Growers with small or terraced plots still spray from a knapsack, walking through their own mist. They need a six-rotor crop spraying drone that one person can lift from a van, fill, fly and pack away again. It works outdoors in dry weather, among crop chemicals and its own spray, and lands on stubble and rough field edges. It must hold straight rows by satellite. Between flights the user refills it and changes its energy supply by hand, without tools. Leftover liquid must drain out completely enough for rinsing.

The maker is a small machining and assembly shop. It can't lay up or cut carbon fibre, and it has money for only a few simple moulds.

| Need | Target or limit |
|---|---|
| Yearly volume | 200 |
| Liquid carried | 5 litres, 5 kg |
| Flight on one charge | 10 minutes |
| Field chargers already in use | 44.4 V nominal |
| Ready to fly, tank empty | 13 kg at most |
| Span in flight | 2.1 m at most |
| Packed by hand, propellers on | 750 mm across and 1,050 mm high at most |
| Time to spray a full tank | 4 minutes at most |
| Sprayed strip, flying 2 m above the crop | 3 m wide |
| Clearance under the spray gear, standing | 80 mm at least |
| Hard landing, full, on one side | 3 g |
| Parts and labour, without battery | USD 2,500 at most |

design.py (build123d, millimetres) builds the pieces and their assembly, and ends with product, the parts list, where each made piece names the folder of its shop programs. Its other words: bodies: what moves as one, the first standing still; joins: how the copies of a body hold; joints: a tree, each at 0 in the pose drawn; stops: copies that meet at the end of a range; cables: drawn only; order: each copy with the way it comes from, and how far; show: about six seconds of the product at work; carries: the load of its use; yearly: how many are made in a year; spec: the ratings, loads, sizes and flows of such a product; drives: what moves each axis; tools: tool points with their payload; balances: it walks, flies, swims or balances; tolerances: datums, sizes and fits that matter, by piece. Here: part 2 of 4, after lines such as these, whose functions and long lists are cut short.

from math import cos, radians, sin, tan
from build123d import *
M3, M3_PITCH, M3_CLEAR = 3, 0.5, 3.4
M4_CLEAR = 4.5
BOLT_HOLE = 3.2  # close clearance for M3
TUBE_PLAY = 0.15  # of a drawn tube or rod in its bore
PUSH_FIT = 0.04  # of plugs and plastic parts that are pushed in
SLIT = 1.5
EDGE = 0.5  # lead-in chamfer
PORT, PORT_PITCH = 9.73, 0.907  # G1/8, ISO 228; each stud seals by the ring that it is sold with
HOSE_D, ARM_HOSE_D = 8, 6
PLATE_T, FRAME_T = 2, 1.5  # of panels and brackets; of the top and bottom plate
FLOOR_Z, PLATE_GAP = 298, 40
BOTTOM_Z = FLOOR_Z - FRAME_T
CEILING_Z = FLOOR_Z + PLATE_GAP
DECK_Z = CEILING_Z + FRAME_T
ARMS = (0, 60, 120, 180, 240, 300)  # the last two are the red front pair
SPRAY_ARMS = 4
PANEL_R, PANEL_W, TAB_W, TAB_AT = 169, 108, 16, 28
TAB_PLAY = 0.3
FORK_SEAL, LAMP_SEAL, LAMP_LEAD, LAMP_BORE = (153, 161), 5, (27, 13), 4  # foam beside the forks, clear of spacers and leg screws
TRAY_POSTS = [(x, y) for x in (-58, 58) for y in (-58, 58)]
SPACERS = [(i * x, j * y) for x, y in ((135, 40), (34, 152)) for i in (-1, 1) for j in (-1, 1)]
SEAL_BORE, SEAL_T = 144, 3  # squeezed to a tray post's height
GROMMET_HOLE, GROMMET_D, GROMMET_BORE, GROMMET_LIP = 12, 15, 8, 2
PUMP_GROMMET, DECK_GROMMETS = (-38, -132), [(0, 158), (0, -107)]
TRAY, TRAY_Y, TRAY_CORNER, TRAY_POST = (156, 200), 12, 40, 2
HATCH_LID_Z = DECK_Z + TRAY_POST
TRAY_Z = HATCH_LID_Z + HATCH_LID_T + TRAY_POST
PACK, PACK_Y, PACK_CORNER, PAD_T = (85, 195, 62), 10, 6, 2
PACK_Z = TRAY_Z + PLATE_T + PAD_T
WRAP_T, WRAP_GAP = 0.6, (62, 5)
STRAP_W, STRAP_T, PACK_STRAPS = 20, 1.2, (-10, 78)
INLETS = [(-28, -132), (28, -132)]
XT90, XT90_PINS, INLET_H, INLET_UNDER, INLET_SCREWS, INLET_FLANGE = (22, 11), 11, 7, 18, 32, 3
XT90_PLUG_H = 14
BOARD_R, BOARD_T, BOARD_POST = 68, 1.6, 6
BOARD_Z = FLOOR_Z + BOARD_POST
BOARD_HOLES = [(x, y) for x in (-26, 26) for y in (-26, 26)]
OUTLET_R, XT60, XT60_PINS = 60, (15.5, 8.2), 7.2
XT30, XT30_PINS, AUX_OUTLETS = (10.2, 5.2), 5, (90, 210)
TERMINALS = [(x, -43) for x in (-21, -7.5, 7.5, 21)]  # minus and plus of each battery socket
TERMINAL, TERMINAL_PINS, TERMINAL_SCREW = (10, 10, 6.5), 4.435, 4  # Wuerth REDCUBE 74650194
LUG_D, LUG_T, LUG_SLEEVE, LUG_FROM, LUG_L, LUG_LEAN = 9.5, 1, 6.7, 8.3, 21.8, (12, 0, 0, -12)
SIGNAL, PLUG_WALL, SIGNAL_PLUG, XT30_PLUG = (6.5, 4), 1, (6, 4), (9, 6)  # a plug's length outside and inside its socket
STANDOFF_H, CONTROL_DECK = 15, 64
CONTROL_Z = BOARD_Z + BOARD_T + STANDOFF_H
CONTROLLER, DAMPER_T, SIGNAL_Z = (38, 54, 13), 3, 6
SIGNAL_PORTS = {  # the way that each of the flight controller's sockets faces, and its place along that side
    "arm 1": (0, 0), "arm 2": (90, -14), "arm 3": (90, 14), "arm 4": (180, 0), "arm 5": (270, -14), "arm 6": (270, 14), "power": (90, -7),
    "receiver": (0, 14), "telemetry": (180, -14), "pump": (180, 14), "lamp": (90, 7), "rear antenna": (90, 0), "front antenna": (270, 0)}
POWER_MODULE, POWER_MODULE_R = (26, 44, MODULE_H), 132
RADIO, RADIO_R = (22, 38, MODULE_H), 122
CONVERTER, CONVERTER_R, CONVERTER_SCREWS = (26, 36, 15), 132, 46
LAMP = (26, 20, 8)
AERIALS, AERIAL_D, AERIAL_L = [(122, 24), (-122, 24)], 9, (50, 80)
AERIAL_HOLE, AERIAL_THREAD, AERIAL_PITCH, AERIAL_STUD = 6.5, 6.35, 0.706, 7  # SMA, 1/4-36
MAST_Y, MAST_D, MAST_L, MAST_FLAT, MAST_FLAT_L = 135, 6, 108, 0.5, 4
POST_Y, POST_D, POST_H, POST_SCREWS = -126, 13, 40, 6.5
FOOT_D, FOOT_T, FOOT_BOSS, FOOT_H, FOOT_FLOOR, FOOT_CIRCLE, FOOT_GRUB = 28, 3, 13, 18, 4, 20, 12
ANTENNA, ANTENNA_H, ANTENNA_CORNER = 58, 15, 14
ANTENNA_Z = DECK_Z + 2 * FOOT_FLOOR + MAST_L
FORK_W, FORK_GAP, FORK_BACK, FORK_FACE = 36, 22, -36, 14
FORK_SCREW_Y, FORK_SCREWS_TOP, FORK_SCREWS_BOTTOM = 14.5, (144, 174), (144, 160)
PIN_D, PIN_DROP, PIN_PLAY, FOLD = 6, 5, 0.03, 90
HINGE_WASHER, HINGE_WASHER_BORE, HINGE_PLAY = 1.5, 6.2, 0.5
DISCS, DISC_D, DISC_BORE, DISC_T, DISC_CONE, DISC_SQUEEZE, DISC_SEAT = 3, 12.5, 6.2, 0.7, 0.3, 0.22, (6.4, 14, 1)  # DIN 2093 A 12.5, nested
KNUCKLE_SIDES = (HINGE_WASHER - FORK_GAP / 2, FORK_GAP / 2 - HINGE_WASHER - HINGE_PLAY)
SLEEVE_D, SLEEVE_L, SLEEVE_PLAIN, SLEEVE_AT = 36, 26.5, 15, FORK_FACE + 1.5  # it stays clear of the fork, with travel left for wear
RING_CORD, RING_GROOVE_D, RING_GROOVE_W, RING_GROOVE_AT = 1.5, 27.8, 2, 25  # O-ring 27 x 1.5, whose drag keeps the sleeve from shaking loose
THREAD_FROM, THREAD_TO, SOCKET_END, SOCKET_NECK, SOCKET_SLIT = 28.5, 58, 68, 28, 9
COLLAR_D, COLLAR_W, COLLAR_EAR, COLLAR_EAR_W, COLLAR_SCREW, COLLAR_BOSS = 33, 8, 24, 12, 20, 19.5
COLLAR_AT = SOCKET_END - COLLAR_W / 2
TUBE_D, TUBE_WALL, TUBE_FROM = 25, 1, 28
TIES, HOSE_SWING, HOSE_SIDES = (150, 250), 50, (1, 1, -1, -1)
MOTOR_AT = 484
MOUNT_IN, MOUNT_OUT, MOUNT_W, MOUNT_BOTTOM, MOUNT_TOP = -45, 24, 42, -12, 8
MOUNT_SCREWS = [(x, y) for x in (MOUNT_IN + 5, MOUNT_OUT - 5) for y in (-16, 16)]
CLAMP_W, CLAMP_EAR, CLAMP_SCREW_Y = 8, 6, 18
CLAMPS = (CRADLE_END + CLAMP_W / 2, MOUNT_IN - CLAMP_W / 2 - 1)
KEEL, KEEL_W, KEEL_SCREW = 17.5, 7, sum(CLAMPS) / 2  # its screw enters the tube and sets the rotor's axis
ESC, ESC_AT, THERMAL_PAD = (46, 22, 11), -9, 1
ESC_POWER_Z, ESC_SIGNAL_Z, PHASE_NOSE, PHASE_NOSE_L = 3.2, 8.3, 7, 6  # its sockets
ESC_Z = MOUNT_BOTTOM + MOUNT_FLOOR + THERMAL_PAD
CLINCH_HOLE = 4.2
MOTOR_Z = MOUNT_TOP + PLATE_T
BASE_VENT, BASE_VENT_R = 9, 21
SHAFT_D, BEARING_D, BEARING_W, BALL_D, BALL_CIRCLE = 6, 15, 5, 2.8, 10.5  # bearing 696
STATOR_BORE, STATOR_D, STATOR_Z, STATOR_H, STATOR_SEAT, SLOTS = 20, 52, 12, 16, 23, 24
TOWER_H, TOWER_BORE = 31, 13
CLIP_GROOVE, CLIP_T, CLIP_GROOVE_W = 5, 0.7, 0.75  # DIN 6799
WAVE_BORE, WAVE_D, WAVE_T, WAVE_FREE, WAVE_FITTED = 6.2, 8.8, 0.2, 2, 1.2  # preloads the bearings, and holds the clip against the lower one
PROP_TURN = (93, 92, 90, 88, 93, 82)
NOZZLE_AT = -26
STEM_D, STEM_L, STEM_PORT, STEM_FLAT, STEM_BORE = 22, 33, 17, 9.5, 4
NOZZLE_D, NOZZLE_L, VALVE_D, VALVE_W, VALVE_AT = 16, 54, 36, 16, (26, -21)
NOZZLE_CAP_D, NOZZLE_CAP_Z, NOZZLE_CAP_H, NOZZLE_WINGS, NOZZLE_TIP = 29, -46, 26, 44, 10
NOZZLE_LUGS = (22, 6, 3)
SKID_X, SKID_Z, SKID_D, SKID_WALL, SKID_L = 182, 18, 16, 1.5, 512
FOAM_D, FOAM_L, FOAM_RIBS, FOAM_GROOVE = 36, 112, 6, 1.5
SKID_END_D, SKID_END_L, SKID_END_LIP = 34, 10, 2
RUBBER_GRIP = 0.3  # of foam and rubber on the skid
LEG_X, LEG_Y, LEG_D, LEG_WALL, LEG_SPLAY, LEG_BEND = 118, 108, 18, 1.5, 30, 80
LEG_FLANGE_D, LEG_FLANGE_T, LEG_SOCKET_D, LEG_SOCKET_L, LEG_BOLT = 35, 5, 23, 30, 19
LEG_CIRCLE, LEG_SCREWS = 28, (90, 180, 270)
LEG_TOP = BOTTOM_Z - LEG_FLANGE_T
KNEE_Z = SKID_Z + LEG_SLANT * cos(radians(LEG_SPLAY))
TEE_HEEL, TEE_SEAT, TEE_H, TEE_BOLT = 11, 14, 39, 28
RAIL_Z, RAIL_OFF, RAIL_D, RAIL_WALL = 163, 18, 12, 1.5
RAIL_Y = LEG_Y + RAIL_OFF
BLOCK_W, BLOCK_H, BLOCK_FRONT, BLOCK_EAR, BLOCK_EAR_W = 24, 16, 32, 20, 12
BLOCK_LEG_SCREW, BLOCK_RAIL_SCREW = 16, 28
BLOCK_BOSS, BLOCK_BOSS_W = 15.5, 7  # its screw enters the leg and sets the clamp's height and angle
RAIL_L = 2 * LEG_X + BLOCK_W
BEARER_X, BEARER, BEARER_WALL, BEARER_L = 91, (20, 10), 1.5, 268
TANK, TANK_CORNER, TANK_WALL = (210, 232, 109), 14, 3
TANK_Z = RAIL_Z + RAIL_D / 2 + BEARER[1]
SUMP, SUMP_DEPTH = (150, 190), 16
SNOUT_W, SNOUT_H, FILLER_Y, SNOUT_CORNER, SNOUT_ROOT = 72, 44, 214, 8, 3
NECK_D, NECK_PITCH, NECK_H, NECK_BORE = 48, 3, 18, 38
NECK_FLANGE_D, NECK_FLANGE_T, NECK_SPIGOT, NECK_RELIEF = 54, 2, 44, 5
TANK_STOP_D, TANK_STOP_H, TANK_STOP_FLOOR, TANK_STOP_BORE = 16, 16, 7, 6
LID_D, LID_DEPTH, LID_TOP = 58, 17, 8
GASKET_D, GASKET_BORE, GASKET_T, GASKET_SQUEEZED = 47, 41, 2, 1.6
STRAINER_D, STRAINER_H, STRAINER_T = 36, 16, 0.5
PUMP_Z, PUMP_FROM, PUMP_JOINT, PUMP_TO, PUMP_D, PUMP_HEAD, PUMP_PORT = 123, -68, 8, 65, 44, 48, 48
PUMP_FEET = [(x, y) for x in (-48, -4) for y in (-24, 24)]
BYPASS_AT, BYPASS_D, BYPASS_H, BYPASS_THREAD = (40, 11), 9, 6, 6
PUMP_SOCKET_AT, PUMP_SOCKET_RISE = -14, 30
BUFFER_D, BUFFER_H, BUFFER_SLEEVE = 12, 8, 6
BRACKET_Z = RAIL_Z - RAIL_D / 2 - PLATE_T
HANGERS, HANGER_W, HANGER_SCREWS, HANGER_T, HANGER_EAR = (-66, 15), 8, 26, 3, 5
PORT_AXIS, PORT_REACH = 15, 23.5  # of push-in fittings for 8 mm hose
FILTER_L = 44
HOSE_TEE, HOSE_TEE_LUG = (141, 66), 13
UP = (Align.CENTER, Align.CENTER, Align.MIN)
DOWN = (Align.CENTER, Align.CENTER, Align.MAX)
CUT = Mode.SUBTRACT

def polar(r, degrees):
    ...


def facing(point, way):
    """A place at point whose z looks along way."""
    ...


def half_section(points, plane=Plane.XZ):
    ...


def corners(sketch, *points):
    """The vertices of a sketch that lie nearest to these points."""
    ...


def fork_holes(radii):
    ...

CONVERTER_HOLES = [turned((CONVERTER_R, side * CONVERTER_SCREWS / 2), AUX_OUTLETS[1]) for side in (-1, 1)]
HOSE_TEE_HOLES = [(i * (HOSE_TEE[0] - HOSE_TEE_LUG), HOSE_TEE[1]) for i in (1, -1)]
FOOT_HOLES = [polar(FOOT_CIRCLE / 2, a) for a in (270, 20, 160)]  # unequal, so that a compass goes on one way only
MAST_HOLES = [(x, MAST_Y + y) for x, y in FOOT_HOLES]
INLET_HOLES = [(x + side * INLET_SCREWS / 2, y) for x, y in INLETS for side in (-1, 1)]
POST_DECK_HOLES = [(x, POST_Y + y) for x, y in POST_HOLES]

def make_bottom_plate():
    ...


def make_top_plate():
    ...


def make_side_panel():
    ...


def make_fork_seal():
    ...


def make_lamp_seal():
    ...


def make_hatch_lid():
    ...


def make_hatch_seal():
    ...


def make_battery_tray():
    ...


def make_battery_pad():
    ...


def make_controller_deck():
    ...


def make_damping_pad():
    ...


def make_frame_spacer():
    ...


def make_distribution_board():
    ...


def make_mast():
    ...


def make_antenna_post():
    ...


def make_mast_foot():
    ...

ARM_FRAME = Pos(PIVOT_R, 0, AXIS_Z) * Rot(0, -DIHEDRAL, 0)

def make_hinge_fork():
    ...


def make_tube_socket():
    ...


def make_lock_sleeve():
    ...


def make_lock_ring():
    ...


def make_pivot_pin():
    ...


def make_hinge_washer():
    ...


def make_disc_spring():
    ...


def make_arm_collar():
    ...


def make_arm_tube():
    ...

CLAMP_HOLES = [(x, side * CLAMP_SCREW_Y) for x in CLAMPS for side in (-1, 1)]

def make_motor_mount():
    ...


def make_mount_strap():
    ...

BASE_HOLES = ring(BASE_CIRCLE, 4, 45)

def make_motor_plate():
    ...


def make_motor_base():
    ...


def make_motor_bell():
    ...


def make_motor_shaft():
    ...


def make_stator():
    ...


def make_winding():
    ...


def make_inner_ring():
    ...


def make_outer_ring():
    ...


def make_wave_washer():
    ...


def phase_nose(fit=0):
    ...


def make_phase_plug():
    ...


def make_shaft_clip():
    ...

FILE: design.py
def make_nozzle_body():
    with BuildPart() as body:
        Cylinder(PORT / 2, 6, align=UP)
        with BuildSketch():
            RegularPolygon(9.5, 6, major_radius=False)
        extrude(amount=-6)
        Cylinder(NOZZLE_D / 2, NOZZLE_L, align=DOWN)
        with Locations(facing((0, 0, VALVE_AT[1]), (1, 0, 0))):
            Cylinder(6, VALVE_AT[0], align=UP)
        with Locations(facing((VALVE_AT[0], 0, VALVE_AT[1]), (0, 1, 0))):  # the anti-drip diaphragm valve and its ribbed cap
            Cylinder(VALVE_D / 2, VALVE_W - 4)
            Cylinder(VALVE_D / 2 - 5, VALVE_W + 2)
            with PolarLocations(VALVE_D / 2, 12, 15):
                Cylinder(1.2, VALVE_W - 4)
        with Locations((0, 0, NOZZLE_CAP_Z - 4)):  # bayonet lugs
            Box(*NOZZLE_LUGS)
        Cylinder(STEM_BORE / 2, 3 * NOZZLE_L, mode=CUT)
        with Locations((0, 0, -NOZZLE_L)):
            Cylinder(5.5, 20, align=UP, mode=CUT)
    return body.part


def make_nozzle_filter():
    with BuildPart() as screen:
        Cylinder(5, 18, align=UP)
        Cylinder(NOZZLE_D / 2 - 0.5, 1, align=DOWN)
        Cylinder(4.2, 34, mode=CUT)
        with Locations((0, 0, 18)), PolarLocations(2, 4):
            Cylinder(0.9, 4, mode=CUT)
    return screen.part


def make_nozzle_seal():
    with BuildPart() as seal:
        Cylinder(NOZZLE_D / 2, 2, align=DOWN)
        Cylinder(4, 2, align=DOWN, mode=CUT)
    return seal.part


def make_nozzle_cap():
    r, seat = NOZZLE_CAP_D / 2, NOZZLE_L + NOZZLE_CAP_Z + 6
    with BuildPart() as cap:
        with BuildSketch(Plane.YZ):  # the wings that it is turned by
            Polygon((-NOZZLE_WINGS / 2, -3), (NOZZLE_WINGS / 2, -3), (NOZZLE_WINGS / 2 - 3, -20), (0, -NOZZLE_CAP_H), (3 - NOZZLE_WINGS / 2, -20), align=None)
        extrude(amount=2, both=True)
        revolve(half_section([(0, 0), (r, 0), (r, -6), (r - 2, -14), (r - 6, -NOZZLE_CAP_H), (0, -NOZZLE_CAP_H)]), Axis.Z)
        Cylinder(NOZZLE_D / 2, seat, align=DOWN, mode=CUT)
        Cylinder(6, NOZZLE_CAP_H, align=DOWN, mode=CUT)
        with Locations((0, 0, -4)):
            Box(*NOZZLE_LUGS, mode=CUT)
    return cap.part


def make_nozzle_tip():
    length = NOZZLE_CAP_H + NOZZLE_TIP - (NOZZLE_L + NOZZLE_CAP_Z + 3)
    with BuildPart() as tip:
        revolve(half_section([(3, 0), (NOZZLE_D / 2, 0), (NOZZLE_D / 2, -3), (6, -3), (6, 4 - length), (4, -length), (0.6, -length), (0.6, 3 - length), (3, 6 - length)]), Axis.Z)
        with Locations(Location((0, 0, -length), (45, 0, 0))):  # the notch that spreads the fan
            Box(14, 2.4, 2.4, mode=CUT)
    return tip.part


# Landing gear

def make_leg():
    seat = (SKID_X - TEE_SEAT * sin(radians(LEG_SPLAY)), SKID_Z + TEE_SEAT * cos(radians(LEG_SPLAY)))
    bolt = (SKID_X - TEE_BOLT * sin(radians(LEG_SPLAY)), 0, SKID_Z + TEE_BOLT * cos(radians(LEG_SPLAY)))
    with BuildPart() as leg:
        with BuildLine(Plane.XZ):
            FilletPolyline((LEG_X, LEG_TOP), (LEG_X, KNEE_Z), seat, radius=LEG_BEND)
        with BuildSketch(Plane((LEG_X, 0, LEG_TOP))):
            Circle(LEG_D / 2)
            Circle(LEG_D / 2 - LEG_WALL, mode=CUT)
        sweep()
        with Locations(facing((LEG_X, 0, BOTTOM_Z - LEG_BOLT), (0, 1, 0)), facing(bolt, (0, 1, 0))):
            Cylinder(BOLT_HOLE / 2, 2 * LEG_D, mode=CUT)
        with Locations(facing((LEG_X, 0, RAIL_Z), (1, 0, 0))):
            Cylinder(BOLT_HOLE / 2, LEG_D, align=UP, mode=CUT)
    return leg.part


def make_leg_socket():
    r, flange, bore = LEG_SOCKET_D / 2, LEG_FLANGE_D / 2, (LEG_D + TUBE_PLAY) / 2
    with BuildPart() as socket:
        revolve(half_section([(6, 0), (flange, 0), (flange, -LEG_FLANGE_T), (r, -LEG_FLANGE_T), (r, EDGE - LEG_SOCKET_L), (r - EDGE, -LEG_SOCKET_L),
                              (bore + EDGE, -LEG_SOCKET_L), (bore, EDGE - LEG_SOCKET_L), (bore, -LEG_FLANGE_T), (6, -LEG_FLANGE_T)]), Axis.Z)
        with Locations(*[polar(LEG_CIRCLE / 2, a) for a in LEG_SCREWS]):
            Cylinder(M3 / 2, LEG_FLANGE_T, align=DOWN, mode=CUT)
        with Locations(facing((0, 0, -LEG_BOLT), (0, 1, 0))):
            Cylinder(BOLT_HOLE / 2, LEG_FLANGE_D, mode=CUT)
    return socket.part


def make_skid():
    with BuildPart() as skid:
        with BuildSketch(Plane.XZ):
            Circle(SKID_D / 2)
            Circle(SKID_D / 2 - SKID_WALL, mode=CUT)
        extrude(amount=SKID_L / 2, both=True)
        chamfer(skid.edges().filter_by(GeomType.CIRCLE).group_by(SortBy.RADIUS)[-1], EDGE)
        with GridLocations(0, 2 * LEG_Y, 1, 2):
            Cylinder(BOLT_HOLE / 2, 2 * SKID_D, mode=CUT)
    return skid.part


def make_skid_tee():
    r, bore = LEG_SOCKET_D / 2, (LEG_D + TUBE_PLAY) / 2
    with BuildPart() as tee:
        revolve(half_section([(0, -TEE_HEEL), (r - 2, -TEE_HEEL), (r, 2 - TEE_HEEL), (r, TEE_H - EDGE), (r - EDGE, TEE_H), (bore + EDGE, TEE_H),
                              (bore, TEE_H - EDGE), (bore, TEE_SEAT), (0, TEE_SEAT)]), Axis.Z)
        with Locations(facing((0, 0, 0), (0, 1, 0))):
            Cylinder((SKID_D + TUBE_PLAY) / 2, 2 * LEG_SOCKET_D, mode=CUT)
        with Locations(facing((0, 0, TEE_BOLT), (0, 1, 0))):
            Cylinder(BOLT_HOLE / 2, 2 * LEG_SOCKET_D, mode=CUT)
        Cylinder(M3_CLEAR / 2, TEE_HEEL, align=DOWN, mode=CUT)  # a screw from below goes through the skid
        Cylinder(M3 / 2, TEE_SEAT, align=UP, mode=CUT)
    return tee.part


def make_skid_sleeve():
    r, rib = FOAM_D / 2, FOAM_L / FOAM_RIBS
    with BuildPart() as sleeve:
        with BuildSketch(Plane.XZ) as section:
            with Locations(((SKID_D - RUBBER_GRIP) / 2, 0)):
                Rectangle(r - (SKID_D - RUBBER_GRIP) / 2, FOAM_L, align=(Align.MIN, Align.MIN))
            fillet(corners(section, (r, FOAM_L)), 6)
            with Locations(*[(r + 3 - FOAM_GROOVE, rib * k) for k in range(1, FOAM_RIBS)]):
                Circle(3, mode=CUT)
        revolve(axis=Axis.Z)
    return sleeve.part


def make_skid_end():
    r, bore = SKID_END_D / 2, (SKID_D - RUBBER_GRIP) / 2
    with BuildPart() as end:
        revolve(half_section([(bore - 1.5, 0), (r - 1.5, 0), (r, 1.5), (r, SKID_END_L), (bore, SKID_END_L), (bore, SKID_END_LIP), (bore - 1.5, SKID_END_LIP)]), Axis.Z)
    return end.part


def make_rail_clamp():
    with BuildPart() as clamp:
        with BuildSketch() as outline:
            Circle(BLOCK_W / 2)
            Rectangle(BLOCK_W, BLOCK_FRONT, align=(Align.CENTER, Align.MAX))
            Rectangle(BLOCK_EAR_W, BLOCK_EAR, align=(Align.CENTER, Align.MIN))
            fillet(outline.vertices().filter_by(lambda v: abs(v.Y) > 1 and abs(v.X) > 1 and v.Y < BLOCK_EAR - 1), 3)
            Rectangle(BLOCK_BOSS, BLOCK_BOSS_W, align=(Align.MIN, Align.CENTER))
            fillet(corners(outline, (BLOCK_W / 2, BLOCK_BOSS_W / 2), (BLOCK_W / 2, -BLOCK_BOSS_W / 2)), 3)
            Circle((LEG_D + TUBE_PLAY) / 2, mode=CUT)
        extrude(amount=BLOCK_H / 2, both=True)
        chamfer(clamp.edges().filter_by(GeomType.CIRCLE).filter_by(lambda e: e.is_closed), EDGE)
        Box(SLIT, BLOCK_EAR, BLOCK_H, align=(Align.CENTER, Align.MIN, Align.CENTER), mode=CUT)
        with Locations(facing((0, 0, 0), (1, 0, 0))):
            Cylinder(M3 / 2, BLOCK_BOSS, align=UP, mode=CUT)
        with Locations(facing((0, -RAIL_OFF, 0), (1, 0, 0))):
            Cylinder((RAIL_D + TUBE_PLAY) / 2, BLOCK_W, mode=CUT)
        with Locations((0, -RAIL_OFF, 0)):
            Box(BLOCK_W, BLOCK_FRONT, SLIT, align=(Align.CENTER, Align.MAX, Align.CENTER), mode=CUT)
        with Locations((0, -BLOCK_RAIL_SCREW, 0), facing((0, BLOCK_LEG_SCREW, 0), (1, 0, 0))):
            Cylinder(M3_CLEAR / 2, BLOCK_H, align=UP, mode=CUT)
            Cylinder(M3 / 2, BLOCK_H, align=DOWN, mode=CUT)
    return clamp.part


def make_cross_rail():
    with BuildPart() as rail:
        with BuildSketch(Plane.YZ):
            Circle(RAIL_D / 2)
            Circle(RAIL_D / 2 - RAIL_WALL, mode=CUT)
        extrude(amount=RAIL_L / 2, both=True)
        chamfer(rail.edges().filter_by(GeomType.CIRCLE).group_by(SortBy.RADIUS)[-1], EDGE)
        with GridLocations(2 * BEARER_X, 0, 2, 1):
            Cylinder(BOLT_HOLE / 2, 2 * RAIL_D, mode=CUT)
    return rail.part


def make_tank_rail():
    with BuildPart() as rail:
        with BuildSketch(Plane.XZ):
            Rectangle(*BEARER)
            Rectangle(BEARER[0] - 2 * BEARER_WALL, BEARER[1] - 2 * BEARER_WALL, mode=CUT)
        extrude(amount=BEARER_L / 2, both=True)
        with GridLocations(0, 2 * RAIL_Y, 1, 2):
            Cylinder(M3_CLEAR / 2, BEARER[1], mode=CUT)
    return rail.part


def make_tank_stop():
    with BuildPart() as stop:  # on each end of the tank rails, it holds the tank fore and aft
        Cylinder(TANK_STOP_D / 2, TANK_STOP_H, align=UP)
        chamfer(stop.edges().sort_by(Axis.Z)[-1], 1)
        with Locations((0, 0, TANK_STOP_H)):
            CounterBoreHole(M3_CLEAR / 2, TANK_STOP_BORE / 2, TANK_STOP_H - TANK_STOP_FLOOR)
    return stop.part


# Tank

NECKS = [Pos(0, FILLER_Y, TANK[2]), Pos(0, 0, -SUMP_DEPTH) * Rot(0, 180, 0)]


def tank_body(inset=0):
    """The tank's skin, or with inset the room inside it."""
    wide, long, high = TANK
    with BuildPart() as body:
        with Locations((0, 0, high / 2)):
            Box(wide - 2 * inset, long - 2 * inset, high - 2 * inset)
        fillet(body.edges(), TANK_CORNER - inset)
        with BuildPart(mode=Mode.PRIVATE) as snout:  # reaches out behind the plates to the filler
            with Locations((0, (FILLER_Y + SNOUT_W / 2) / 2, high - SNOUT_H / 2)):
                Box(SNOUT_W - 2 * inset, FILLER_Y + SNOUT_W / 2 - 2 * inset, SNOUT_H - 2 * inset)
            fillet(snout.edges(), SNOUT_CORNER - inset)
        add(snout.part)
        fillet(body.edges(Select.NEW), SNOUT_ROOT + inset)
        with BuildSketch(Plane.XY.offset(inset)):  # the floor falls to the outlet
            RectangleRounded(*SUMP, 30)
        with BuildSketch(Plane.XY.offset(inset - SUMP_DEPTH)):
            RectangleRounded(LID_D + 4, LID_D + 4, 30)
        loft()
    return body.part


def make_tank():
    with BuildPart() as tank:
        add(tank_body())
        add(tank_body(TANK_WALL), mode=CUT)
        with Locations(*NECKS):
            Cylinder(NECK_SPIGOT / 2, 2 * TANK_WALL, align=DOWN, mode=CUT)
    return tank.part


def make_tank_neck():
    r, bore, spigot, flange, relief = NECK_D / 2, NECK_BORE / 2, NECK_SPIGOT / 2, NECK_FLANGE_D / 2, NECK_FLANGE_T + NECK_RELIEF
    with BuildPart() as neck:  # spin-welded into the tank
        revolve(half_section([(bore, -TANK_WALL), (spigot - EDGE, -TANK_WALL), (spigot, EDGE - TANK_WALL), (spigot, 0), (flange, 0), (flange, NECK_FLANGE_T), (spigot, NECK_FLANGE_T),
                              (spigot, relief), (r, relief), (r, NECK_H - 1), (r - 1, NECK_H), (bore, NECK_H)]), Axis.Z)
    return neck.part


def make_tank_cap():
    r, bore = LID_D / 2, NECK_D / 2
    with BuildPart() as cap:
        revolve(half_section([(PORT / 2, 0), (bore, 0), (bore, EDGE - LID_DEPTH), (bore + EDGE, -LID_DEPTH), (r - EDGE, -LID_DEPTH), (r, EDGE - LID_DEPTH),
                              (r, LID_TOP - 2), (r - 2, LID_TOP), (PORT / 2, LID_TOP)]), Axis.Z)
    return cap.part


def make_cap_gasket():
    with BuildPart() as gasket:
        Cylinder(GASKET_D / 2, GASKET_T, align=UP)
        Cylinder(GASKET_BORE / 2, GASKET_T, align=UP, mode=CUT)
    return gasket.part


def make_strainer():
    with BuildPart() as strainer:  # its rim lies inside the gasket, between neck and cap
        Cylinder(GASKET_BORE / 2 - 0.2, GASKET_SQUEEZED, align=UP)
        Cone(STRAINER_D / 2, STRAINER_D / 2 - 3, STRAINER_H, align=UP)
        Cone(STRAINER_D / 2 - STRAINER_T, STRAINER_D / 2 - 3 - STRAINER_T, STRAINER_H - STRAINER_T, align=UP, mode=CUT)
        with Locations((0, 0, STRAINER_H)), GridLocations(5, 5, 4, 4):  # the mesh
            Box(3.6, 3.6, 3, mode=CUT)
    return strainer.part


def make_breather():
    with BuildPart() as breather:
        with BuildSketch():
            RegularPolygon(6.5, 6, major_radius=False)
        extrude(amount=6)
        Cylinder(PORT / 2, 6, align=DOWN)
        Cylinder(1.5, 12, mode=CUT)
    return breather.part


def strap_loop(inside):
    """Webbing drawn tight round an outline in the XZ plane."""
    with BuildPart() as strap:
        with BuildSketch(Plane.XZ):
            add(inside)
            offset(amount=STRAP_T)
            add(inside, mode=CUT)
        extrude(amount=STRAP_W / 2, both=True)
    return strap.part


def make_tank_strap():
    wide, _, high = TANK
    rail = BEARER_X + BEARER[0] / 2
    with BuildSketch() as inside:
        Polygon((-rail, -BEARER[1]), (rail, -BEARER[1]), (wide / 2, TANK_CORNER - 3), (wide / 2, high), (-wide / 2, high), (-wide / 2, TANK_CORNER - 3), align=None)
        fillet(inside.vertices().group_by(Axis.Y)[-1], TANK_CORNER)
    return strap_loop(inside.sketch)


# Pump and plumbing

def make_pump_bracket():
    with BuildPart() as bracket:
        with BuildSketch():
            with Locations((sum(HANGERS) / 2, 0)):
                RectangleRounded(HANGERS[1] - HANGERS[0] + 13, PUMP_FEET[1][1] * 2 + BUFFER_D, 6)
            with Locations(*PUMP_FEET):
                Circle(M4_CLEAR / 2, mode=CUT)
            with Locations(*[(x, side * HANGER_SCREWS / 2) for x in HANGERS for side in (-1, 1)]):
                Circle(CLINCH_HOLE / 2, mode=CUT)
        extrude(amount=PLATE_T)
    return bracket.part


def make_pump_hanger():
    foot = EDGE - RAIL_D / 2
    with BuildPart() as hanger:  # its feet stop short of the bracket, so that the screws squeeze the rail
        with BuildSketch(Plane.YZ):
            Circle(RAIL_D / 2 + HANGER_T)
            Rectangle(RAIL_D + 2 * HANGER_T, RAIL_D, align=(Align.CENTER, Align.MAX))
            with Locations((0, foot)):
                Rectangle(HANGER_SCREWS + HANGER_W, HANGER_EAR, align=(Align.CENTER, Align.MIN))
                Rectangle(50, 20, align=(Align.CENTER, Align.MAX), mode=CUT)
            Circle(RAIL_D / 2, mode=CUT)
            Rectangle(RAIL_D, RAIL_D, align=(Align.CENTER, Align.MAX), mode=CUT)
        extrude(amount=HANGER_W / 2, both=True)
        with GridLocations(0, HANGER_SCREWS, 1, 2):
            Cylinder(M3_CLEAR / 2, 2 * RAIL_D, mode=CUT)
    return hanger.part


PUMP_FOOT_Z = BRACKET_Z - BUFFER_H / 2 - PUMP_Z
BYPASS = facing((BYPASS_AT[0], -PUMP_HEAD / 2, BYPASS_AT[1]), (0, -1, 0))
PUMP_SOCKET = Pos(PUMP_SOCKET_AT, 0, 0) * Rot(90 - PUMP_SOCKET_RISE, 0, 0) * Pos(0, 0, PUMP_D / 2)


def make_pump_motor():
    r = PUMP_D / 2
    with BuildPart() as motor:
        revolve(half_section([(PUMP_FROM, 0), (PUMP_FROM, 8), (PUMP_FROM + 3, 8), (PUMP_FROM + 3, r - 2), (PUMP_FROM + 5, r), (PUMP_JOINT, r), (PUMP_JOINT, 0)], Plane.XY), Axis.X)
        middle = (PUMP_FEET[0][0] + PUMP_FEET[2][0]) / 2
        with BuildSketch(Plane.XY.offset(PUMP_FOOT_Z - 1)):
            with Locations((middle, 0)):
                RectangleRounded(PUMP_FEET[2][0] - PUMP_FEET[0][0] + BUFFER_D, 2 * PUMP_FEET[1][1] + BUFFER_D, 5)
            with Locations(*PUMP_FEET):
                Circle(4, mode=CUT)
        extrude(amount=2)
        with Locations((middle, 0, PUMP_FOOT_Z)):
            Box(34, 22, 12, align=DOWN)
        revolve(half_section([(PUMP_FROM + 2, 0), (PUMP_FROM + 2, 2.53), (PUMP_FROM + 9, 2.53), (PUMP_FROM + 9, 15), (PUMP_JOINT - 6, 15),
                              (PUMP_JOINT - 6, 2.53), (PUMP_JOINT, 2.53), (PUMP_JOINT, 0)], Plane.XY), Axis.X, mode=CUT)
        add(pump_head())
        with Locations(PUMP_SOCKET):
            add(plug_nose(XT30, XT30_PLUG), mode=CUT)
    return motor.part


def make_pump_rotor():
    with BuildPart() as rotor:  # armature, shaft and eccentric; the diaphragm and flap valves that it works are not drawn
        revolve(half_section([(PUMP_FROM + 2.1, 0), (PUMP_FROM + 2.1, 2.5), (PUMP_FROM + 9.1, 2.5), (PUMP_FROM + 9.1, 6), (PUMP_FROM + 20, 6), (PUMP_FROM + 20, 14.5),
                              (PUMP_JOINT - 12, 14.5), (PUMP_JOINT - 12, 4), (PUMP_JOINT - 6.1, 4), (PUMP_JOINT - 6.1, 2.5), (PUMP_JOINT + 16, 2.5), (PUMP_JOINT + 16, 0)], Plane.XY), Axis.X)
        with Locations(facing((PUMP_JOINT + 11, 0, 1.5), (1, 0, 0))):
            Cylinder(9, 8)
    return rotor.part


def pump_head():
    with BuildPart() as head:
        with BuildSketch(Plane.YZ.offset(PUMP_JOINT)):
            RectangleRounded(PUMP_HEAD, PUMP_HEAD, 9)
        extrude(amount=PUMP_TO - PUMP_JOINT - 2)
        with BuildSketch(Plane.YZ.offset(PUMP_JOINT + 24)):  # the seam that the diaphragm lies in
            Rectangle(PUMP_HEAD + 2, PUMP_HEAD + 2)
            RectangleRounded(PUMP_HEAD - 2, PUMP_HEAD - 2, 8, mode=CUT)
        extrude(amount=1.5, mode=CUT)
        with BuildSketch(Plane.YZ.offset(PUMP_TO - 2)):
            Circle(11)
            with GridLocations(PUMP_HEAD - 14, PUMP_HEAD - 14, 2, 2):
                Circle(3.5)
        extrude(amount=2)
        with Locations(facing((PUMP_JOINT, 0, 0), (1, 0, 0))):
            Cylinder(17, 22, align=UP, mode=CUT)
        with Locations((PUMP_JOINT + 11, 0, 0)):  # weep hole
            Cylinder(1, PUMP_HEAD, align=DOWN, mode=CUT)
        with Locations(*[facing((PUMP_PORT, side * PUMP_HEAD / 2, 0), (0, side, 0)) for side in (-1, 1)]):
            Cylinder(PORT / 2, 8, align=DOWN, mode=CUT)
            Cylinder(2.8, PUMP_HEAD / 2, align=DOWN, mode=CUT)
        with Locations(BYPASS):
            Cylinder(BYPASS_THREAD / 2, BYPASS_H + 2, align=DOWN, mode=CUT)
    return head.part


def make_bypass_cap():
    with BuildPart() as cap:  # over the spring of the valve that leads the outlet back to the inlet; the valve is not drawn
        Cylinder(BYPASS_D / 2, BYPASS_H, align=UP)
        chamfer(cap.edges().sort_by(Axis.Z)[-1], EDGE)
        Cylinder(BYPASS_THREAD / 2, BYPASS_H, align=DOWN)
        with Locations((0, 0, BYPASS_H)):
            Box(BYPASS_D, 1.2, 3, mode=CUT)
    return cap.part


def make_pump_grommet():
    with BuildPart() as grommet:
        Cylinder(BUFFER_D / 2, BUFFER_H)
        Cylinder(BUFFER_D / 2, 2, mode=CUT)
        Cylinder(4, 2)
        Cylinder(BUFFER_SLEEVE / 2, BUFFER_H, mode=CUT)
    return grommet.part


def push_in_mouth():
    """A mouth for 8 mm hose, along z from the present places."""
    Cylinder(7.5, PORT_REACH - 2.5, align=UP)
    Cylinder(6, PORT_REACH, align=UP)


def push_in_bore(hose=HOSE_D):
    Cylinder(0.35 * hose, PORT_REACH, align=UP, mode=CUT)
    with Locations((0, 0, PORT_REACH)):
        Cylinder(hose / 2, 16, align=DOWN, mode=CUT)


def make_push_in_fitting(*ways):
    """An elbow or a branch tee on a G1/8 stud."""
    mouths = [facing((0, 0, PORT_AXIS), way) for way in ways]
    with BuildPart() as fitting:
        with BuildSketch():
            RegularPolygon(6.5, 6, major_radius=False)
        extrude(amount=5)
        Cylinder(PORT / 2, 6, align=DOWN)
        Cylinder(6, PORT_AXIS, align=UP)
        with Locations(*mouths):
            push_in_mouth()
        with Locations(mouths[0]):
            Cylinder(7.5, 7, align=DOWN)
        with Locations(*mouths):
            push_in_bore()
        with Locations((0, 0, PORT_AXIS + 2)):
            Cylinder(2.6, 30, align=DOWN, mode=CUT)
    return fitting.part


def make_inlet_filter():
    with BuildPart() as body:
        Cylinder((HOSE_D + PUSH_FIT) / 2, 16, align=DOWN)
        Cylinder(7.5, FILTER_L - 12, align=UP)
        Cylinder(2.8, 3 * FILTER_L, mode=CUT)
    return body.part


def make_filter_collar():
    with BuildPart() as collar:
        Cylinder(7.5, 12, align=UP)
        chamfer(collar.edges().sort_by(Axis.Z)[-1], 1)
        Cylinder(HOSE_D / 2, 12, align=UP, mode=CUT)
    return collar.part


def make_hose_tee():
    mouths = [facing((0, 0, -8), way) for way in ((0, 1, 0), (0, -1, 0), (0, 0, -1))]
    with BuildPart() as tee:
        with Locations(*mouths[:2]):
            push_in_mouth()
        with Locations(mouths[2]):
            Cylinder(7, PORT_REACH - 2.5, align=UP)
            Cylinder(6, PORT_REACH, align=UP)
        with BuildSketch():
            with Locations((-HOSE_TEE_LUG / 2, 0)):
                SlotCenterToCenter(HOSE_TEE_LUG, 9)
            with Locations((-HOSE_TEE_LUG, 0)):
                Circle(M3_CLEAR / 2, mode=CUT)
        extrude(amount=-3)
        with Locations(*mouths[:2]):
            push_in_bore(ARM_HOSE_D)
        with Locations(mouths[2]):
            push_in_bore()
    return tee.part


HOSE_OFF = (TUBE_D + ARM_HOSE_D) / 2 + 0.3


def make_cable_tie():
    big, small = TUBE_D / 2, ARM_HOSE_D / 2 + 0.3
    lean = (big - small) / HOSE_OFF
    across = (1 - lean ** 2) ** 0.5
    with BuildSketch() as inside:  # round the tube and the hose under it
        Circle(big)
        with Locations((0, -HOSE_OFF)):
            Circle(small)
        Polygon((-big * across, -big * lean), (-small * across, -HOSE_OFF - small * lean), (small * across, -HOSE_OFF - small * lean), (big * across, -big * lean), align=None)
    with BuildPart() as tie:
        with BuildSketch(Plane.YZ):
            add(inside.sketch)
            offset(amount=1)
            with Locations((big + 2, 0)):
                Rectangle(4, 5)
            add(inside.sketch, mode=CUT)
        extrude(amount=1.8, both=True)
    return tie.part


# Pack, plugs and cased units

def make_case(size, corner=2.5):
    with BuildPart() as case:
        with BuildSketch():
            RectangleRounded(size[0], size[1], corner)
        extrude(amount=size[2])
        chamfer(case.faces().sort_by(Axis.Z)[-1].edges(), min(size[2] / 4, 0.8))
    return case.part


def make_pack_cells(inset=WRAP_T):
    with BuildPart() as cells:
        with Locations((0, 0, PACK[2] / 2)):
            Box(*(size - 2 * inset for size in PACK))
        fillet(cells.edges(), PACK_CORNER - inset)
    return cells.part


def make_pack_wrap():
    with BuildPart() as wrap:  # shrink sleeve and end covers, with a gap along the top of each end
        add(make_pack_cells(0))
        add(make_pack_cells(), mode=CUT)
        with BuildSketch(Plane.XZ), Locations((0, PACK[2] - PACK_CORNER / 2)):
            RectangleRounded(*WRAP_GAP, 1)
        extrude(amount=PACK[1], both=True, mode=CUT)
    return wrap.part


def make_pack_strap():
    with BuildSketch() as inside:
        Rectangle(PACK[0], PLATE_T + PAD_T + PACK[2], align=(Align.CENTER, Align.MIN))
        fillet(inside.vertices().group_by(Axis.Y)[-1], PACK_CORNER)
    return strap_loop(inside.sketch)


def make_strap_buckle():
    outside = PACK_CORNER + STRAP_T
    with BuildPart() as buckle:  # lies on the strap where it turns over the pack's edge
        with BuildSketch(Plane.XZ):
            with Locations((-outside - 2, outside + 2)):
                RectangleRounded(60, 60, outside + 2, align=(Align.MIN, Align.MAX))
            with Locations((-outside, outside)):
                RectangleRounded(60, 60, outside, align=(Align.MIN, Align.MAX), mode=CUT)
            with Locations((12, -22)):
                Rectangle(40, 40, align=(Align.MAX, Align.MIN), mode=Mode.INTERSECT)
        extrude(amount=STRAP_W / 2 + 2, both=True)
    return buckle.part


def make_battery_socket():
    with BuildPart() as socket:
        with BuildSketch(Plane.XY.offset(-INLET_UNDER)):
            RectangleRounded(*XT90, 2)
        extrude(amount=INLET_UNDER + INLET_H)
        with BuildSketch():
            SlotCenterToCenter(INLET_SCREWS, XT90[1] + 2)
            with GridLocations(INLET_SCREWS, 0, 2, 1):
                Circle(M3_CLEAR / 2, mode=CUT)
        extrude(amount=INLET_FLANGE)
        with BuildSketch(Plane.XY.offset(INLET_H)):
            RectangleRounded(XT90[0] - 2, XT90[1] - 2, 1.5)
        extrude(amount=-10, mode=CUT)
    return socket.part


def make_battery_plug():
    with BuildPart() as plug:
        with BuildSketch():
            RectangleRounded(*XT90, 2)
        extrude(amount=XT90_PLUG_H)
        with BuildSketch():
            RectangleRounded(XT90[0] - 2 + PUSH_FIT, XT90[1] - 2 + PUSH_FIT, 1.5)
        extrude(amount=-10)
    return plug.part


def make_board_socket(size):
    """An angled XT socket, from its pins outward along x."""
    wide, high = size
    with BuildPart() as socket:
        with Locations((-2, 0, 0)):
            Box(10, wide, high, align=(Align.MIN, Align.CENTER, Align.MIN))
        with BuildSketch(Plane.YZ.offset(8)) as spigot:
            with Locations((0, high / 2)):
                Rectangle(wide - 2, high - 2)
            chamfer(spigot.vertices().group_by(Axis.X)[0], high / 5)
        extrude(amount=7)
    return socket.part


def make_board_plug(size):
    wide, high = size
    with BuildPart() as plug:
        with Locations((8, 0, 0)):
            Box(16, wide, high, align=(Align.MIN, Align.CENTER, Align.MIN))
        add(make_board_socket((wide - PUSH_FIT, high)), mode=CUT)
    return plug.part


def plug_nose(size, lengths, fit=0):
    """The keyed part of a plug that lies in its socket, down from z = 0."""
    wide, high = size[0] - 2 * PLUG_WALL + fit, size[1] - 2 * PLUG_WALL
    with BuildPart() as nose:
        with BuildSketch() as key:
            Rectangle(wide, high)
            chamfer(key.vertices().group_by(Axis.X)[0], high / 3)
        extrude(amount=-lengths[1])
    return nose.part


def make_plug(size, lengths):
    with BuildPart() as plug:
        Box(*size, lengths[0], align=UP)
        add(plug_nose(size, lengths, PUSH_FIT))
    return plug.part


SIGNAL_SOCKETS = {name: Rot(0, 0, way) * Location(Plane((CONTROLLER[way % 180 > 0] / 2, along, SIGNAL_Z), (0, 1, 0), (1, 0, 0))) for name, (way, along) in SIGNAL_PORTS.items()}
ESC_POWER, ESC_SIGNAL = (Location(Plane((-ESC[0] / 2, 0, z), (0, 1, 0), (-1, 0, 0))) for z in (ESC_POWER_Z, ESC_SIGNAL_Z))
ESC_PHASES = Pos(-BASE_VENT_R - ESC_AT, 0, ESC[2])


def make_flight_controller():
    with BuildPart() as case:
        add(make_case(CONTROLLER))
        with Locations(*SIGNAL_SOCKETS.values()):
            add(plug_nose(SIGNAL, SIGNAL_PLUG), mode=CUT)
    return case.part


def make_speed_controller():
    with BuildPart() as case:
        add(make_case(ESC))
        for place, nose in ((ESC_POWER, plug_nose(XT30, XT30_PLUG)), (ESC_SIGNAL, plug_nose(SIGNAL, SIGNAL_PLUG)), (ESC_PHASES, phase_nose())):
            with Locations(place):
                add(nose, mode=CUT)
    return case.part


def make_power_terminal():
    with BuildPart() as terminal:  # its nine solder pins are not drawn
        Box(*TERMINAL, align=UP)
        Cylinder(TERMINAL_SCREW / 2, TERMINAL[2], align=UP, mode=CUT)
    return terminal.part


def make_ring_lug():
    with BuildPart() as lug:
        with BuildSketch():
            Circle(LUG_D / 2)
            Rectangle(LUG_FROM + 1, LUG_D / 2, align=(Align.MIN, Align.CENTER))
            Circle(TERMINAL_SCREW / 2 + 0.15, mode=CUT)
        extrude(amount=LUG_T)
        with Locations(facing((LUG_FROM, 0, LUG_SLEEVE / 2 - EDGE), (1, 0, 0))):
            Cylinder(LUG_SLEEVE / 2, LUG_L - LUG_FROM, align=UP)
    return lug.part


def make_aerial(length):
    with BuildPart() as aerial:
        Cone(AERIAL_D / 2 - 1, AERIAL_D / 2, length, align=DOWN)
        fillet(aerial.edges().sort_by(Axis.Z)[0], 2)
        Cylinder(AERIAL_THREAD / 2, AERIAL_STUD, align=UP)
    return aerial.part


def make_aerial_nut():
    with BuildPart() as nut:
        with BuildSketch():
            RegularPolygon(4, 6, major_radius=False)
            Circle(AERIAL_THREAD / 2, mode=CUT)
        extrude(amount=2)
    return nut.part


def make_converter():
    with BuildPart() as converter:
        add(make_case(CONVERTER))
        with BuildSketch():
            SlotCenterToCenter(CONVERTER_SCREWS, 9, rotation=90)
            with GridLocations(0, CONVERTER_SCREWS, 1, 2):
                Circle(M3_CLEAR / 2, mode=CUT)
        extrude(amount=2)
    return converter.part


def make_antenna():
    with BuildPart() as antenna:
        for z, inset in ((0, 4), (4, 0), (9, 0), (ANTENNA_H, 9)):
            with BuildSketch(Plane.XY.offset(z)):
                RectangleRounded(ANTENNA - 2 * inset, ANTENNA - 2 * inset, ANTENNA_CORNER - inset / 2, rotation=45)
        loft(ruled=True)
        with Locations(*FOOT_HOLES):
            Cylinder(M3 / 2, 7, align=UP, mode=CUT)
    return antenna.part


def make_grommet():
    with BuildPart() as grommet:
        with Locations((0, 0, -GROMMET_LIP / 2), (0, 0, FRAME_T + GROMMET_LIP / 2)):
            Cylinder(GROMMET_D / 2, GROMMET_LIP)
        fillet(grommet.edges(), 0.8)
        Cylinder(GROMMET_HOLE / 2, FRAME_T, align=UP)
        Cylinder(GROMMET_BORE / 2, 12, mode=CUT)
    return grommet.part


def make_lead_tie():
    with BuildPart() as tie:  # drawn tight on a lead inside its grommet, it takes a pull
        with BuildSketch():
            Circle(3)
            with Locations((2, 0)):
                Rectangle(4.5, 4.5, align=(Align.MIN, Align.CENTER))
            Circle(2, mode=CUT)
        extrude(amount=2.5)
    return tie.part


# Standard fasteners

HEADS = {3: (5.5, 2.5, 5.7, 1.65, 2), 4: (7, 3, 7.6, 2.2, 2.5)}  # cap head and key; button head, its height and key
NUTS = {3: (5.5, 2.4, 4), 4: (7, 3.2, 5), 6: (10, 5.2, 7)}  # across flats, hexagon, overall


def key_socket(z, across, depth):
    with BuildSketch(Plane.XY.offset(z)) as hexagon:
        RegularPolygon(across / 2, 6, major_radius=False)
    return Solid.extrude(hexagon.sketch.face(), (0, 0, -depth))


def make_cap_screw(d, length):
    head, key = HEADS[d][:2]
    with BuildPart() as screw:
        revolve(half_section([(0, -length), (0.38 * d, -length), (d / 2, 0.12 * d - length), (d / 2, 0), (head / 2, 0), (head / 2, 0.9 * d), (head / 2 - 0.1 * d, d), (0, d)]), Axis.Z)
        add(key_socket(d, key, 0.55 * d), mode=CUT)
    return screw.part


def make_button_screw(d, length):
    head, high, key = HEADS[d][2:]
    with BuildPart() as screw:
        with BuildSketch(Plane.XZ):
            with BuildLine():
                Polyline((0.2 * head, high), (0, high), (0, -length), (0.38 * d, -length), (d / 2, 0.12 * d - length), (d / 2, 0), (head / 2, 0), (head / 2, 0.15 * high))
                RadiusArc((head / 2, 0.15 * high), (0.2 * head, high), -0.55 * head)
            make_face()
        revolve(axis=Axis.Z)
        add(key_socket(high, key, 0.6 * high), mode=CUT)
    return screw.part


def make_grub_screw(length):
    with BuildPart() as screw:
        Cylinder(M3 / 2, length, align=DOWN)
        chamfer(screw.edges().sort_by(Axis.Z)[0], 0.36)
        add(key_socket(0, 1.5, 1.9), mode=CUT)
    return screw.part

def make_locknut(d):
    across, hexagon, high = NUTS[d]
    with BuildPart() as nut:
        with BuildSketch():
            RegularPolygon(across / 2, 6, major_radius=False)
        extrude(amount=hexagon)
        with Locations((0, 0, hexagon)):
            Cone(0.47 * across, 0.4 * across, high - hexagon, align=UP)
        Cylinder(d / 2, high, align=UP, mode=CUT)
    return nut.part


def make_clinch_nut():
    with BuildPart() as nut:
        Cylinder(3.15, 1.5, align=UP)
        Cylinder(CLINCH_HOLE / 2, 0.9, align=DOWN)
        Cylinder(M3 / 2, 4, mode=CUT)
    return nut.part


def make_standoff(height):
    with BuildPart() as standoff:
        with BuildSketch():
            RegularPolygon(NUTS[3][0] / 2, 6, major_radius=False)
            Circle(M3 / 2, mode=CUT)
        extrude(amount=height)
    return standoff.part


def make_ring(bore, outside, height):
    """A washer or spacer."""
    with BuildPart() as washer:
        Cylinder(outside / 2, height, align=UP)
        Cylinder(bore / 2, height, align=UP, mode=CUT)
    return washer.part


# Places

def each(frames, *places):
    return [frame * place for frame in frames for place in places]


def on_level(points, z, way=1):
    return [Pos(x, y, z) * Rot(0 if way > 0 else 180, 0, 0) for x, y in points]


def copies(piece, places):
    return [place * piece for place in places]


X, Y, Z = Vector(1, 0, 0), Vector(0, 1, 0), Vector(0, 0, 1)
ALONG_ARM = Rot(0, 90, 0)
spokes = [Rot(0, 0, arm) for arm in ARMS]
arms = each(spokes, ARM_FRAME)
mounts = each(arms, Pos(MOTOR_AT, 0, 0))
motors = each(mounts, Pos(0, 0, MOTOR_Z))
rotors = [motor * Rot(0, 0, turn) for motor, turn in zip(motors, PROP_TURN)]
black, red = slice(SPRAY_ARMS), slice(SPRAY_ARMS, None)
stems = each(mounts[black], Pos(NOZZLE_AT, 0, MOUNT_BOTTOM))
nozzles = each(stems, Pos(0, 0, -STEM_L))
hose_lines = [arm * Rot(side * HOSE_SWING, 0, 0) for arm, side in zip(arms, HOSE_SIDES)]
strap_places = [Location(Plane.YZ.offset(x - CLAMP_W / 2)) for x in CLAMPS]
bearing_places = each(motors, Pos(0, 0, 0), Pos(0, 0, TOWER_H - BEARING_W))
sides = [Rot(0, 0, 0), Rot(0, 0, 180)]
legs = each(sides, Pos(0, -LEG_Y, 0), Pos(0, LEG_Y, 0))
leg_sockets = each(legs, Pos(LEG_X, 0, BOTTOM_Z))
leg_bolts = each(sides, *[facing((LEG_X, way * LEG_Y, BOTTOM_Z - LEG_BOLT), Y * way) for way in (-1, 1)])
tees = each(legs, Pos(SKID_X, 0, SKID_Z) * Rot(0, -LEG_SPLAY, 0))
skid_ends = each(sides, *[facing((SKID_X, way * (SKID_L / 2 + SKID_END_LIP), SKID_Z), (0, -way, 0)) for way in (-1, 1)])
rail_clamps = each(sides, Pos(LEG_X, -LEG_Y, RAIL_Z), Pos(LEG_X, LEG_Y, RAIL_Z) * Rot(180, 0, 0))
rail_joints = [(x, y) for x in (BEARER_X, -BEARER_X) for y in (-RAIL_Y, RAIL_Y)]
pump = Pos(0, -RAIL_Y, PUMP_Z)
pump_feet = [(x, y - RAIL_Y) for x, y in PUMP_FEET]
hanger_holes = [(x, side * HANGER_SCREWS / 2 - RAIL_Y) for x in HANGERS for side in (-1, 1)]
pump_inlet = pump * Location(Plane((PUMP_PORT, -PUMP_HEAD / 2, 0), -X, -Y))
pump_outlet = pump * Location(Plane((PUMP_PORT, PUMP_HEAD / 2, 0), X, Y))
inlet_filter = pump_inlet * facing((PORT_REACH, 0, PORT_AXIS), X)
necks = each([Pos(0, 0, TANK_Z)], *NECKS)
filler, drain = each(necks, Pos(0, 0, NECK_H))
filler_cap, drain_cap = each([filler, drain], Pos(0, 0, GASKET_SQUEEZED))
drain_elbow = drain_cap * Pos(0, 0, LID_TOP)
hose_tees = [Pos(side * HOSE_TEE[0], HOSE_TEE[1], BOTTOM_Z) * Rot(0, 0, 90 - 90 * side) for side in (1, -1)]
panels = each(spokes, Rot(0, 0, 30) * Location(Plane((PANEL_R - PLATE_T / 2, 0, FLOOR_Z + (PLATE_GAP - TAB_PLAY) / 2), Y, X)))
fork_seals = each(spokes, Pos(0, 0, FLOOR_Z), Pos(0, 0, CEILING_Z) * Rot(180, 0, 0))
outlets = each(spokes, Pos(OUTLET_R, 0, BOARD_Z + BOARD_T))
aux_outlets = [Rot(0, 0, a) * Pos(OUTLET_R, 0, BOARD_Z + BOARD_T) for a in AUX_OUTLETS]
power_module = Rot(0, 0, AUX_OUTLETS[0]) * Pos(POWER_MODULE_R, 0, FLOOR_Z)
converter = Rot(0, 0, AUX_OUTLETS[1]) * Pos(CONVERTER_R, 0, FLOOR_Z)
receiver, telemetry = (Rot(0, 0, a) * Pos(RADIO_R, 0, FLOOR_Z) for a in (30, 150))
lamp = Location(Plane((-38, PANEL_R + PLATE_T / 2, CEILING_Z - 3 - LAMP[1] / 2), X, Y))
controller = Pos(0, 0, CONTROL_Z + PLATE_T + DAMPER_T)
mast_feet = [Pos(0, MAST_Y, DECK_Z), Pos(0, MAST_Y, ANTENNA_Z) * Rot(0, 180, 0)]
pack = Pos(0, PACK_Y, PACK_Z)
battery_plugs = on_level(INLETS, DECK_Z + INLET_H)
antennas = [Pos(0, MAST_Y, ANTENNA_Z), Pos(0, POST_Y, DECK_Z + POST_H)]
signal_plugs = {name: controller * place for name, place in SIGNAL_SOCKETS.items()}
speed_controllers = each(mounts, Pos(ESC_AT, 0, ESC_Z))
terminals = on_level(TERMINALS, BOARD_Z + BOARD_T)
lugs = [terminal * Pos(0, 0, TERMINAL[2]) * Rot(0, 0, lean - 90) for terminal, lean in zip(terminals, LUG_LEAN)]
pin_nuts = each(arms, facing((0, -FORK_W / 2, -PIN_DROP), -Y))
charge_plug = Pos(42, -186, 312) * Rot(0, -38, 0)
balance_plug = Pos(-26, -184, 338) * Rot(90, 0, 0) * Rot(0, 0, -15)

if __name__ == "__main__":
    fork, socket, sleeve, collar, mount, strap = make_hinge_fork(), make_tube_socket(), make_lock_sleeve(), make_arm_collar(), make_motor_mount(), make_mount_strap()
    button_6, button_8, button_10, button_16, button_25 = (make_button_screw(3, length) for length in (6, 8, 10, 16, 25))
    signal_plug, xt30_plug = make_plug(SIGNAL, SIGNAL_PLUG), make_plug(XT30, XT30_PLUG)
    cap_12, cap_30, clinch_nut = make_cap_screw(3, 12), make_cap_screw(3, 30), make_clinch_nut()
    nut_3, nut_4, washer_4, elbow = make_locknut(3), make_locknut(4), make_ring(4.3, 9, 0.8), make_push_in_fitting(X)
    assembly = Compound(children=[
        Pos(0, 0, BOTTOM_Z) * make_bottom_plate(),  # Bottom plate-1
        Pos(0, 0, CEILING_Z) * make_top_plate(),  # Top plate-1
        *copies(make_side_panel(), panels),  # Side panel
        *copies(make_fork_seal(), fork_seals[:LAMP_SEAL] + fork_seals[LAMP_SEAL + 1:]),  # Fork seal
        fork_seals[LAMP_SEAL] * make_lamp_seal(),  # Lamp seal-1
        *copies(make_frame_spacer(), on_level(SPACERS + TRAY_POSTS, FLOOR_Z)),  # Frame spacer
        *copies(button_8, on_level(fork_holes(FORK_SCREWS_BOTTOM) + SPACERS + TRAY_POSTS, BOTTOM_Z, -1)),  # Bottom screw
        *copies(button_8, on_level(fork_holes(FORK_SCREWS_TOP) + SPACERS, DECK_Z)),  # Top screw
        *copies(make_grommet(), on_level([PUMP_GROMMET], BOTTOM_Z) + on_level(DECK_GROMMETS, CEILING_Z)),  # Cable grommet
        *copies(make_lead_tie(), on_level([PUMP_GROMMET], FLOOR_Z + GROMMET_LIP) + on_level(DECK_GROMMETS, CEILING_Z - GROMMET_LIP, -1)),  # Lead tie
        Pos(0, 0, TRAY_Z) * make_battery_tray(),  # Battery tray-1
        Pos(0, 0, HATCH_LID_Z) * make_hatch_lid(),  # Hatch lid-1
        Pos(0, 0, HATCH_LID_Z - SEAL_T) * make_hatch_seal(),  # Hatch seal-1
        *copies(make_ring(3.2, 6, TRAY_POST), on_level(TRAY_POSTS, DECK_Z) + on_level(TRAY_POSTS, TRAY_Z - TRAY_POST)),  # Tray post
        *copies(button_16, on_level(TRAY_POSTS, TRAY_Z + PLATE_T)),  # Tray screw
        Pos(0, PACK_Y, TRAY_Z + PLATE_T) * make_battery_pad(),  # Battery pad-1
        pack * make_pack_cells(),  # Battery cells-1
        pack * make_pack_wrap(),  # Battery wrap-1
        *copies(make_pack_strap(), [Pos(0, y, TRAY_Z) for y in PACK_STRAPS]),  # Battery strap
        *copies(make_strap_buckle(), [Pos(PACK_CORNER - PACK[0] / 2, y, PACK_Z + PACK[2] - PACK_CORNER) for y in PACK_STRAPS]),  # Strap buckle
        *copies(make_battery_socket(), on_level(INLETS, DECK_Z)),  # Battery socket
        *copies(button_10, on_level(INLET_HOLES, DECK_Z + INLET_FLANGE) + on_level(MAST_HOLES, DECK_Z + FOOT_T)),  # Deck screw
        *copies(nut_3, on_level(INLET_HOLES + MAST_HOLES, CEILING_Z, -1)),  # Deck nut
        *copies(make_battery_plug(), battery_plugs),  # Battery plug
        charge_plug * make_case((16, 8, 26), 1.5),  # Charge plug-1
        balance_plug * make_case((22, 9, 5), 1),  # Balance plug-1
        *copies(make_mast_foot(), mast_feet),  # Mast foot
        Pos(0, MAST_Y, DECK_Z + FOOT_FLOOR) * make_mast(),  # Mast-1
        *copies(make_grub_screw(4), each(mast_feet, facing((0, MAST_D / 2 - MAST_FLAT + 4, FOOT_GRUB), Y))),  # Mast grub screw
        Pos(0, POST_Y, DECK_Z) * make_antenna_post(),  # Antenna post-1
        *copies(button_8, on_level(POST_DECK_HOLES, CEILING_Z, -1)),  # Post screw
        *copies(make_antenna(), antennas),  # Satellite antenna
        *copies(button_8, each(antennas, *on_level(FOOT_HOLES, -FOOT_T, -1))),  # Antenna screw
        Pos(0, 0, BOARD_Z) * make_distribution_board(),  # Distribution board-1
        *copies(make_standoff(BOARD_POST), on_level(BOARD_HOLES, FLOOR_Z)),  # Board post
        *copies(make_standoff(STANDOFF_H), on_level(BOARD_HOLES, BOARD_Z + BOARD_T)),  # Deck standoff
        *copies(button_16, on_level(BOARD_HOLES, BOTTOM_Z, -1)),  # Board screw
        *copies(make_power_terminal(), terminals),  # Power terminal
        *copies(make_ring_lug(), lugs),  # Ring lug
        *copies(make_button_screw(TERMINAL_SCREW, 6), each(lugs, Pos(0, 0, LUG_T))),  # Terminal screw
        *copies(make_board_socket(XT60), outlets),  # Arm socket
        *copies(make_board_plug(XT60), outlets),  # Arm plug
        *copies(make_board_socket(XT30), aux_outlets),  # Auxiliary socket
        *copies(make_board_plug(XT30), aux_outlets),  # Auxiliary plug
        Pos(0, 0, CONTROL_Z) * make_controller_deck(),  # Controller deck-1
        *copies(button_8, on_level(BOARD_HOLES, CONTROL_Z + PLATE_T)),  # Controller deck screw
        Pos(0, 0, CONTROL_Z + PLATE_T) * make_damping_pad(),  # Damping pad-1
        controller * make_flight_controller(),  # Flight controller-1
        *copies(signal_plug, signal_plugs.values()),  # Signal plug
        power_module * make_case(POWER_MODULE),  # Power module-1
        receiver * make_case(RADIO),  # Receiver-1
        telemetry * make_case(RADIO),  # Telemetry radio-1
        Pos(*AERIALS[0], BOTTOM_Z) * make_aerial(AERIAL_L[0]),  # Receiver aerial-1
        Pos(*AERIALS[1], BOTTOM_Z) * make_aerial(AERIAL_L[1]),  # Telemetry aerial-1
        *copies(make_aerial_nut(), on_level(AERIALS, FLOOR_Z)),  # Aerial nut
        lamp * make_case(LAMP),  # Status lamp-1
        converter * make_converter(),  # Pump converter-1
        *copies(button_10, on_level(CONVERTER_HOLES, BOTTOM_Z, -1) + on_level(HOSE_TEE_HOLES, FLOOR_Z)),  # Unit screw
        *copies(nut_3, on_level(CONVERTER_HOLES, FLOOR_Z + 2) + on_level(HOSE_TEE_HOLES, BOTTOM_Z - 3, -1)),  # Unit nut
        *copies(fork, arms[black]),  # Hinge fork
        *copies(fork, arms[red]),  # Front hinge fork
        *copies(socket, arms[black]),  # Tube socket
        *copies(socket, arms[red]),  # Front tube socket
        *copies(sleeve, each(arms[black], Pos(SLEEVE_AT, 0, 0) * ALONG_ARM)),  # Lock sleeve
        *copies(sleeve, each(arms[red], Pos(SLEEVE_AT, 0, 0) * ALONG_ARM)),  # Front lock sleeve
        *copies(make_lock_ring(), each(arms, Pos(RING_GROOVE_AT, 0, 0) * ALONG_ARM)),  # Lock ring
        *copies(collar, each(arms[black], Pos(SOCKET_END - COLLAR_W, 0, 0) * ALONG_ARM)),  # Arm collar
        *copies(collar, each(arms[red], Pos(SOCKET_END - COLLAR_W, 0, 0) * ALONG_ARM)),  # Front arm collar
        *copies(cap_12, each(arms, facing((COLLAR_AT, COLLAR_EAR_W / 2, -COLLAR_SCREW), Y))),  # Collar screw
        *copies(button_8, each(arms, *[facing((COLLAR_AT, side * COLLAR_BOSS, 0), Y * side) for side in (-1, 1)])),  # Tube screw
        *copies(make_pivot_pin(), each(arms, Location(Plane((0, KNUCKLE_SIDES[1] + HINGE_WASHER, -PIN_DROP), X, Y)))),  # Pivot pin
        *copies(make_hinge_washer(), each(arms, *[facing((0, y, -PIN_DROP), Y * side) for y, side in zip(KNUCKLE_SIDES, (-1, 1))])),  # Hinge washer
        *copies(make_ring(*DISC_SEAT), pin_nuts),  # Pivot washer
        *copies(make_disc_spring(), each(pin_nuts, *[Pos(0, 0, DISC_SEAT[2] + k * DISC_T) for k in range(DISCS)])),  # Disc spring
        *copies(make_locknut(PIN_D), each(pin_nuts, Pos(0, 0, DISC_SEAT[2] + DISCS * DISC_T + DISC_CONE - DISC_SQUEEZE))),  # Pivot nut
        *copies(make_arm_tube(), each(arms, Pos(TUBE_FROM, 0, 0))),  # Arm tube
        *copies(make_cable_tie(), each(hose_lines, *[Pos(x, 0, 0) for x in TIES])),  # Cable tie
        *copies(mount, mounts[black]),  # Motor mount
        *copies(mount, mounts[red]),  # Front motor mount
        *copies(strap, each(mounts[black], *strap_places)),  # Mount strap
        *copies(strap, each(mounts[red], *strap_places)),  # Front mount strap
        *copies(cap_12, each(mounts, *on_level(CLAMP_HOLES, CLAMP_EAR))),  # Strap screw
        *copies(button_6, each(mounts, *on_level([(KEEL_SCREW, 0)], -KEEL, -1))),  # Keel screw
        *copies(make_case((*ESC[:2], THERMAL_PAD)), each(mounts, Pos(ESC_AT, 0, ESC_Z - THERMAL_PAD))),  # Thermal pad
        *copies(make_speed_controller(), speed_controllers),  # Speed controller
        *copies(xt30_plug, each(speed_controllers, ESC_POWER)),  # Drive power plug
        *copies(signal_plug, each(speed_controllers, ESC_SIGNAL)),  # Drive signal plug
        *copies(make_motor_plate(), each(mounts, Pos(0, 0, MOUNT_TOP))),  # Motor plate
        *copies(clinch_nut, each(mounts, *on_level(MOUNT_SCREWS, MOTOR_Z))),  # Clinch nut
        *copies(button_25, each(mounts, *on_level(MOUNT_SCREWS, MOUNT_BOTTOM, -1))),  # Mount screw
        *copies(button_8, each(mounts, *on_level(BASE_HOLES, MOUNT_TOP, -1))),  # Motor screw
        *copies(make_phase_plug(), each(speed_controllers, ESC_PHASES)),  # Phase plug
        *copies(make_motor_base(), motors),  # Motor base
        *copies(make_stator(), each(motors, Pos(0, 0, STATOR_Z))),  # Motor stator
        *copies(make_winding(), each(motors, Pos(0, 0, STATOR_Z))),  # Motor winding
        *copies(make_outer_ring(), bearing_places),  # Bearing outer ring
        *copies(make_inner_ring(), bearing_places),  # Bearing inner ring
        *copies(make_motor_shaft(), rotors),  # Motor shaft
        *copies(make_wave_washer(), each(rotors, Pos(0, 0, TOWER_H + WAVE_FITTED / 2))),  # Wave washer
        *copies(make_shaft_clip(), each(rotors, Pos(0, 0, -CLIP_T))),  # Shaft clip
        *copies(make_motor_bell(), rotors),  # Motor bell
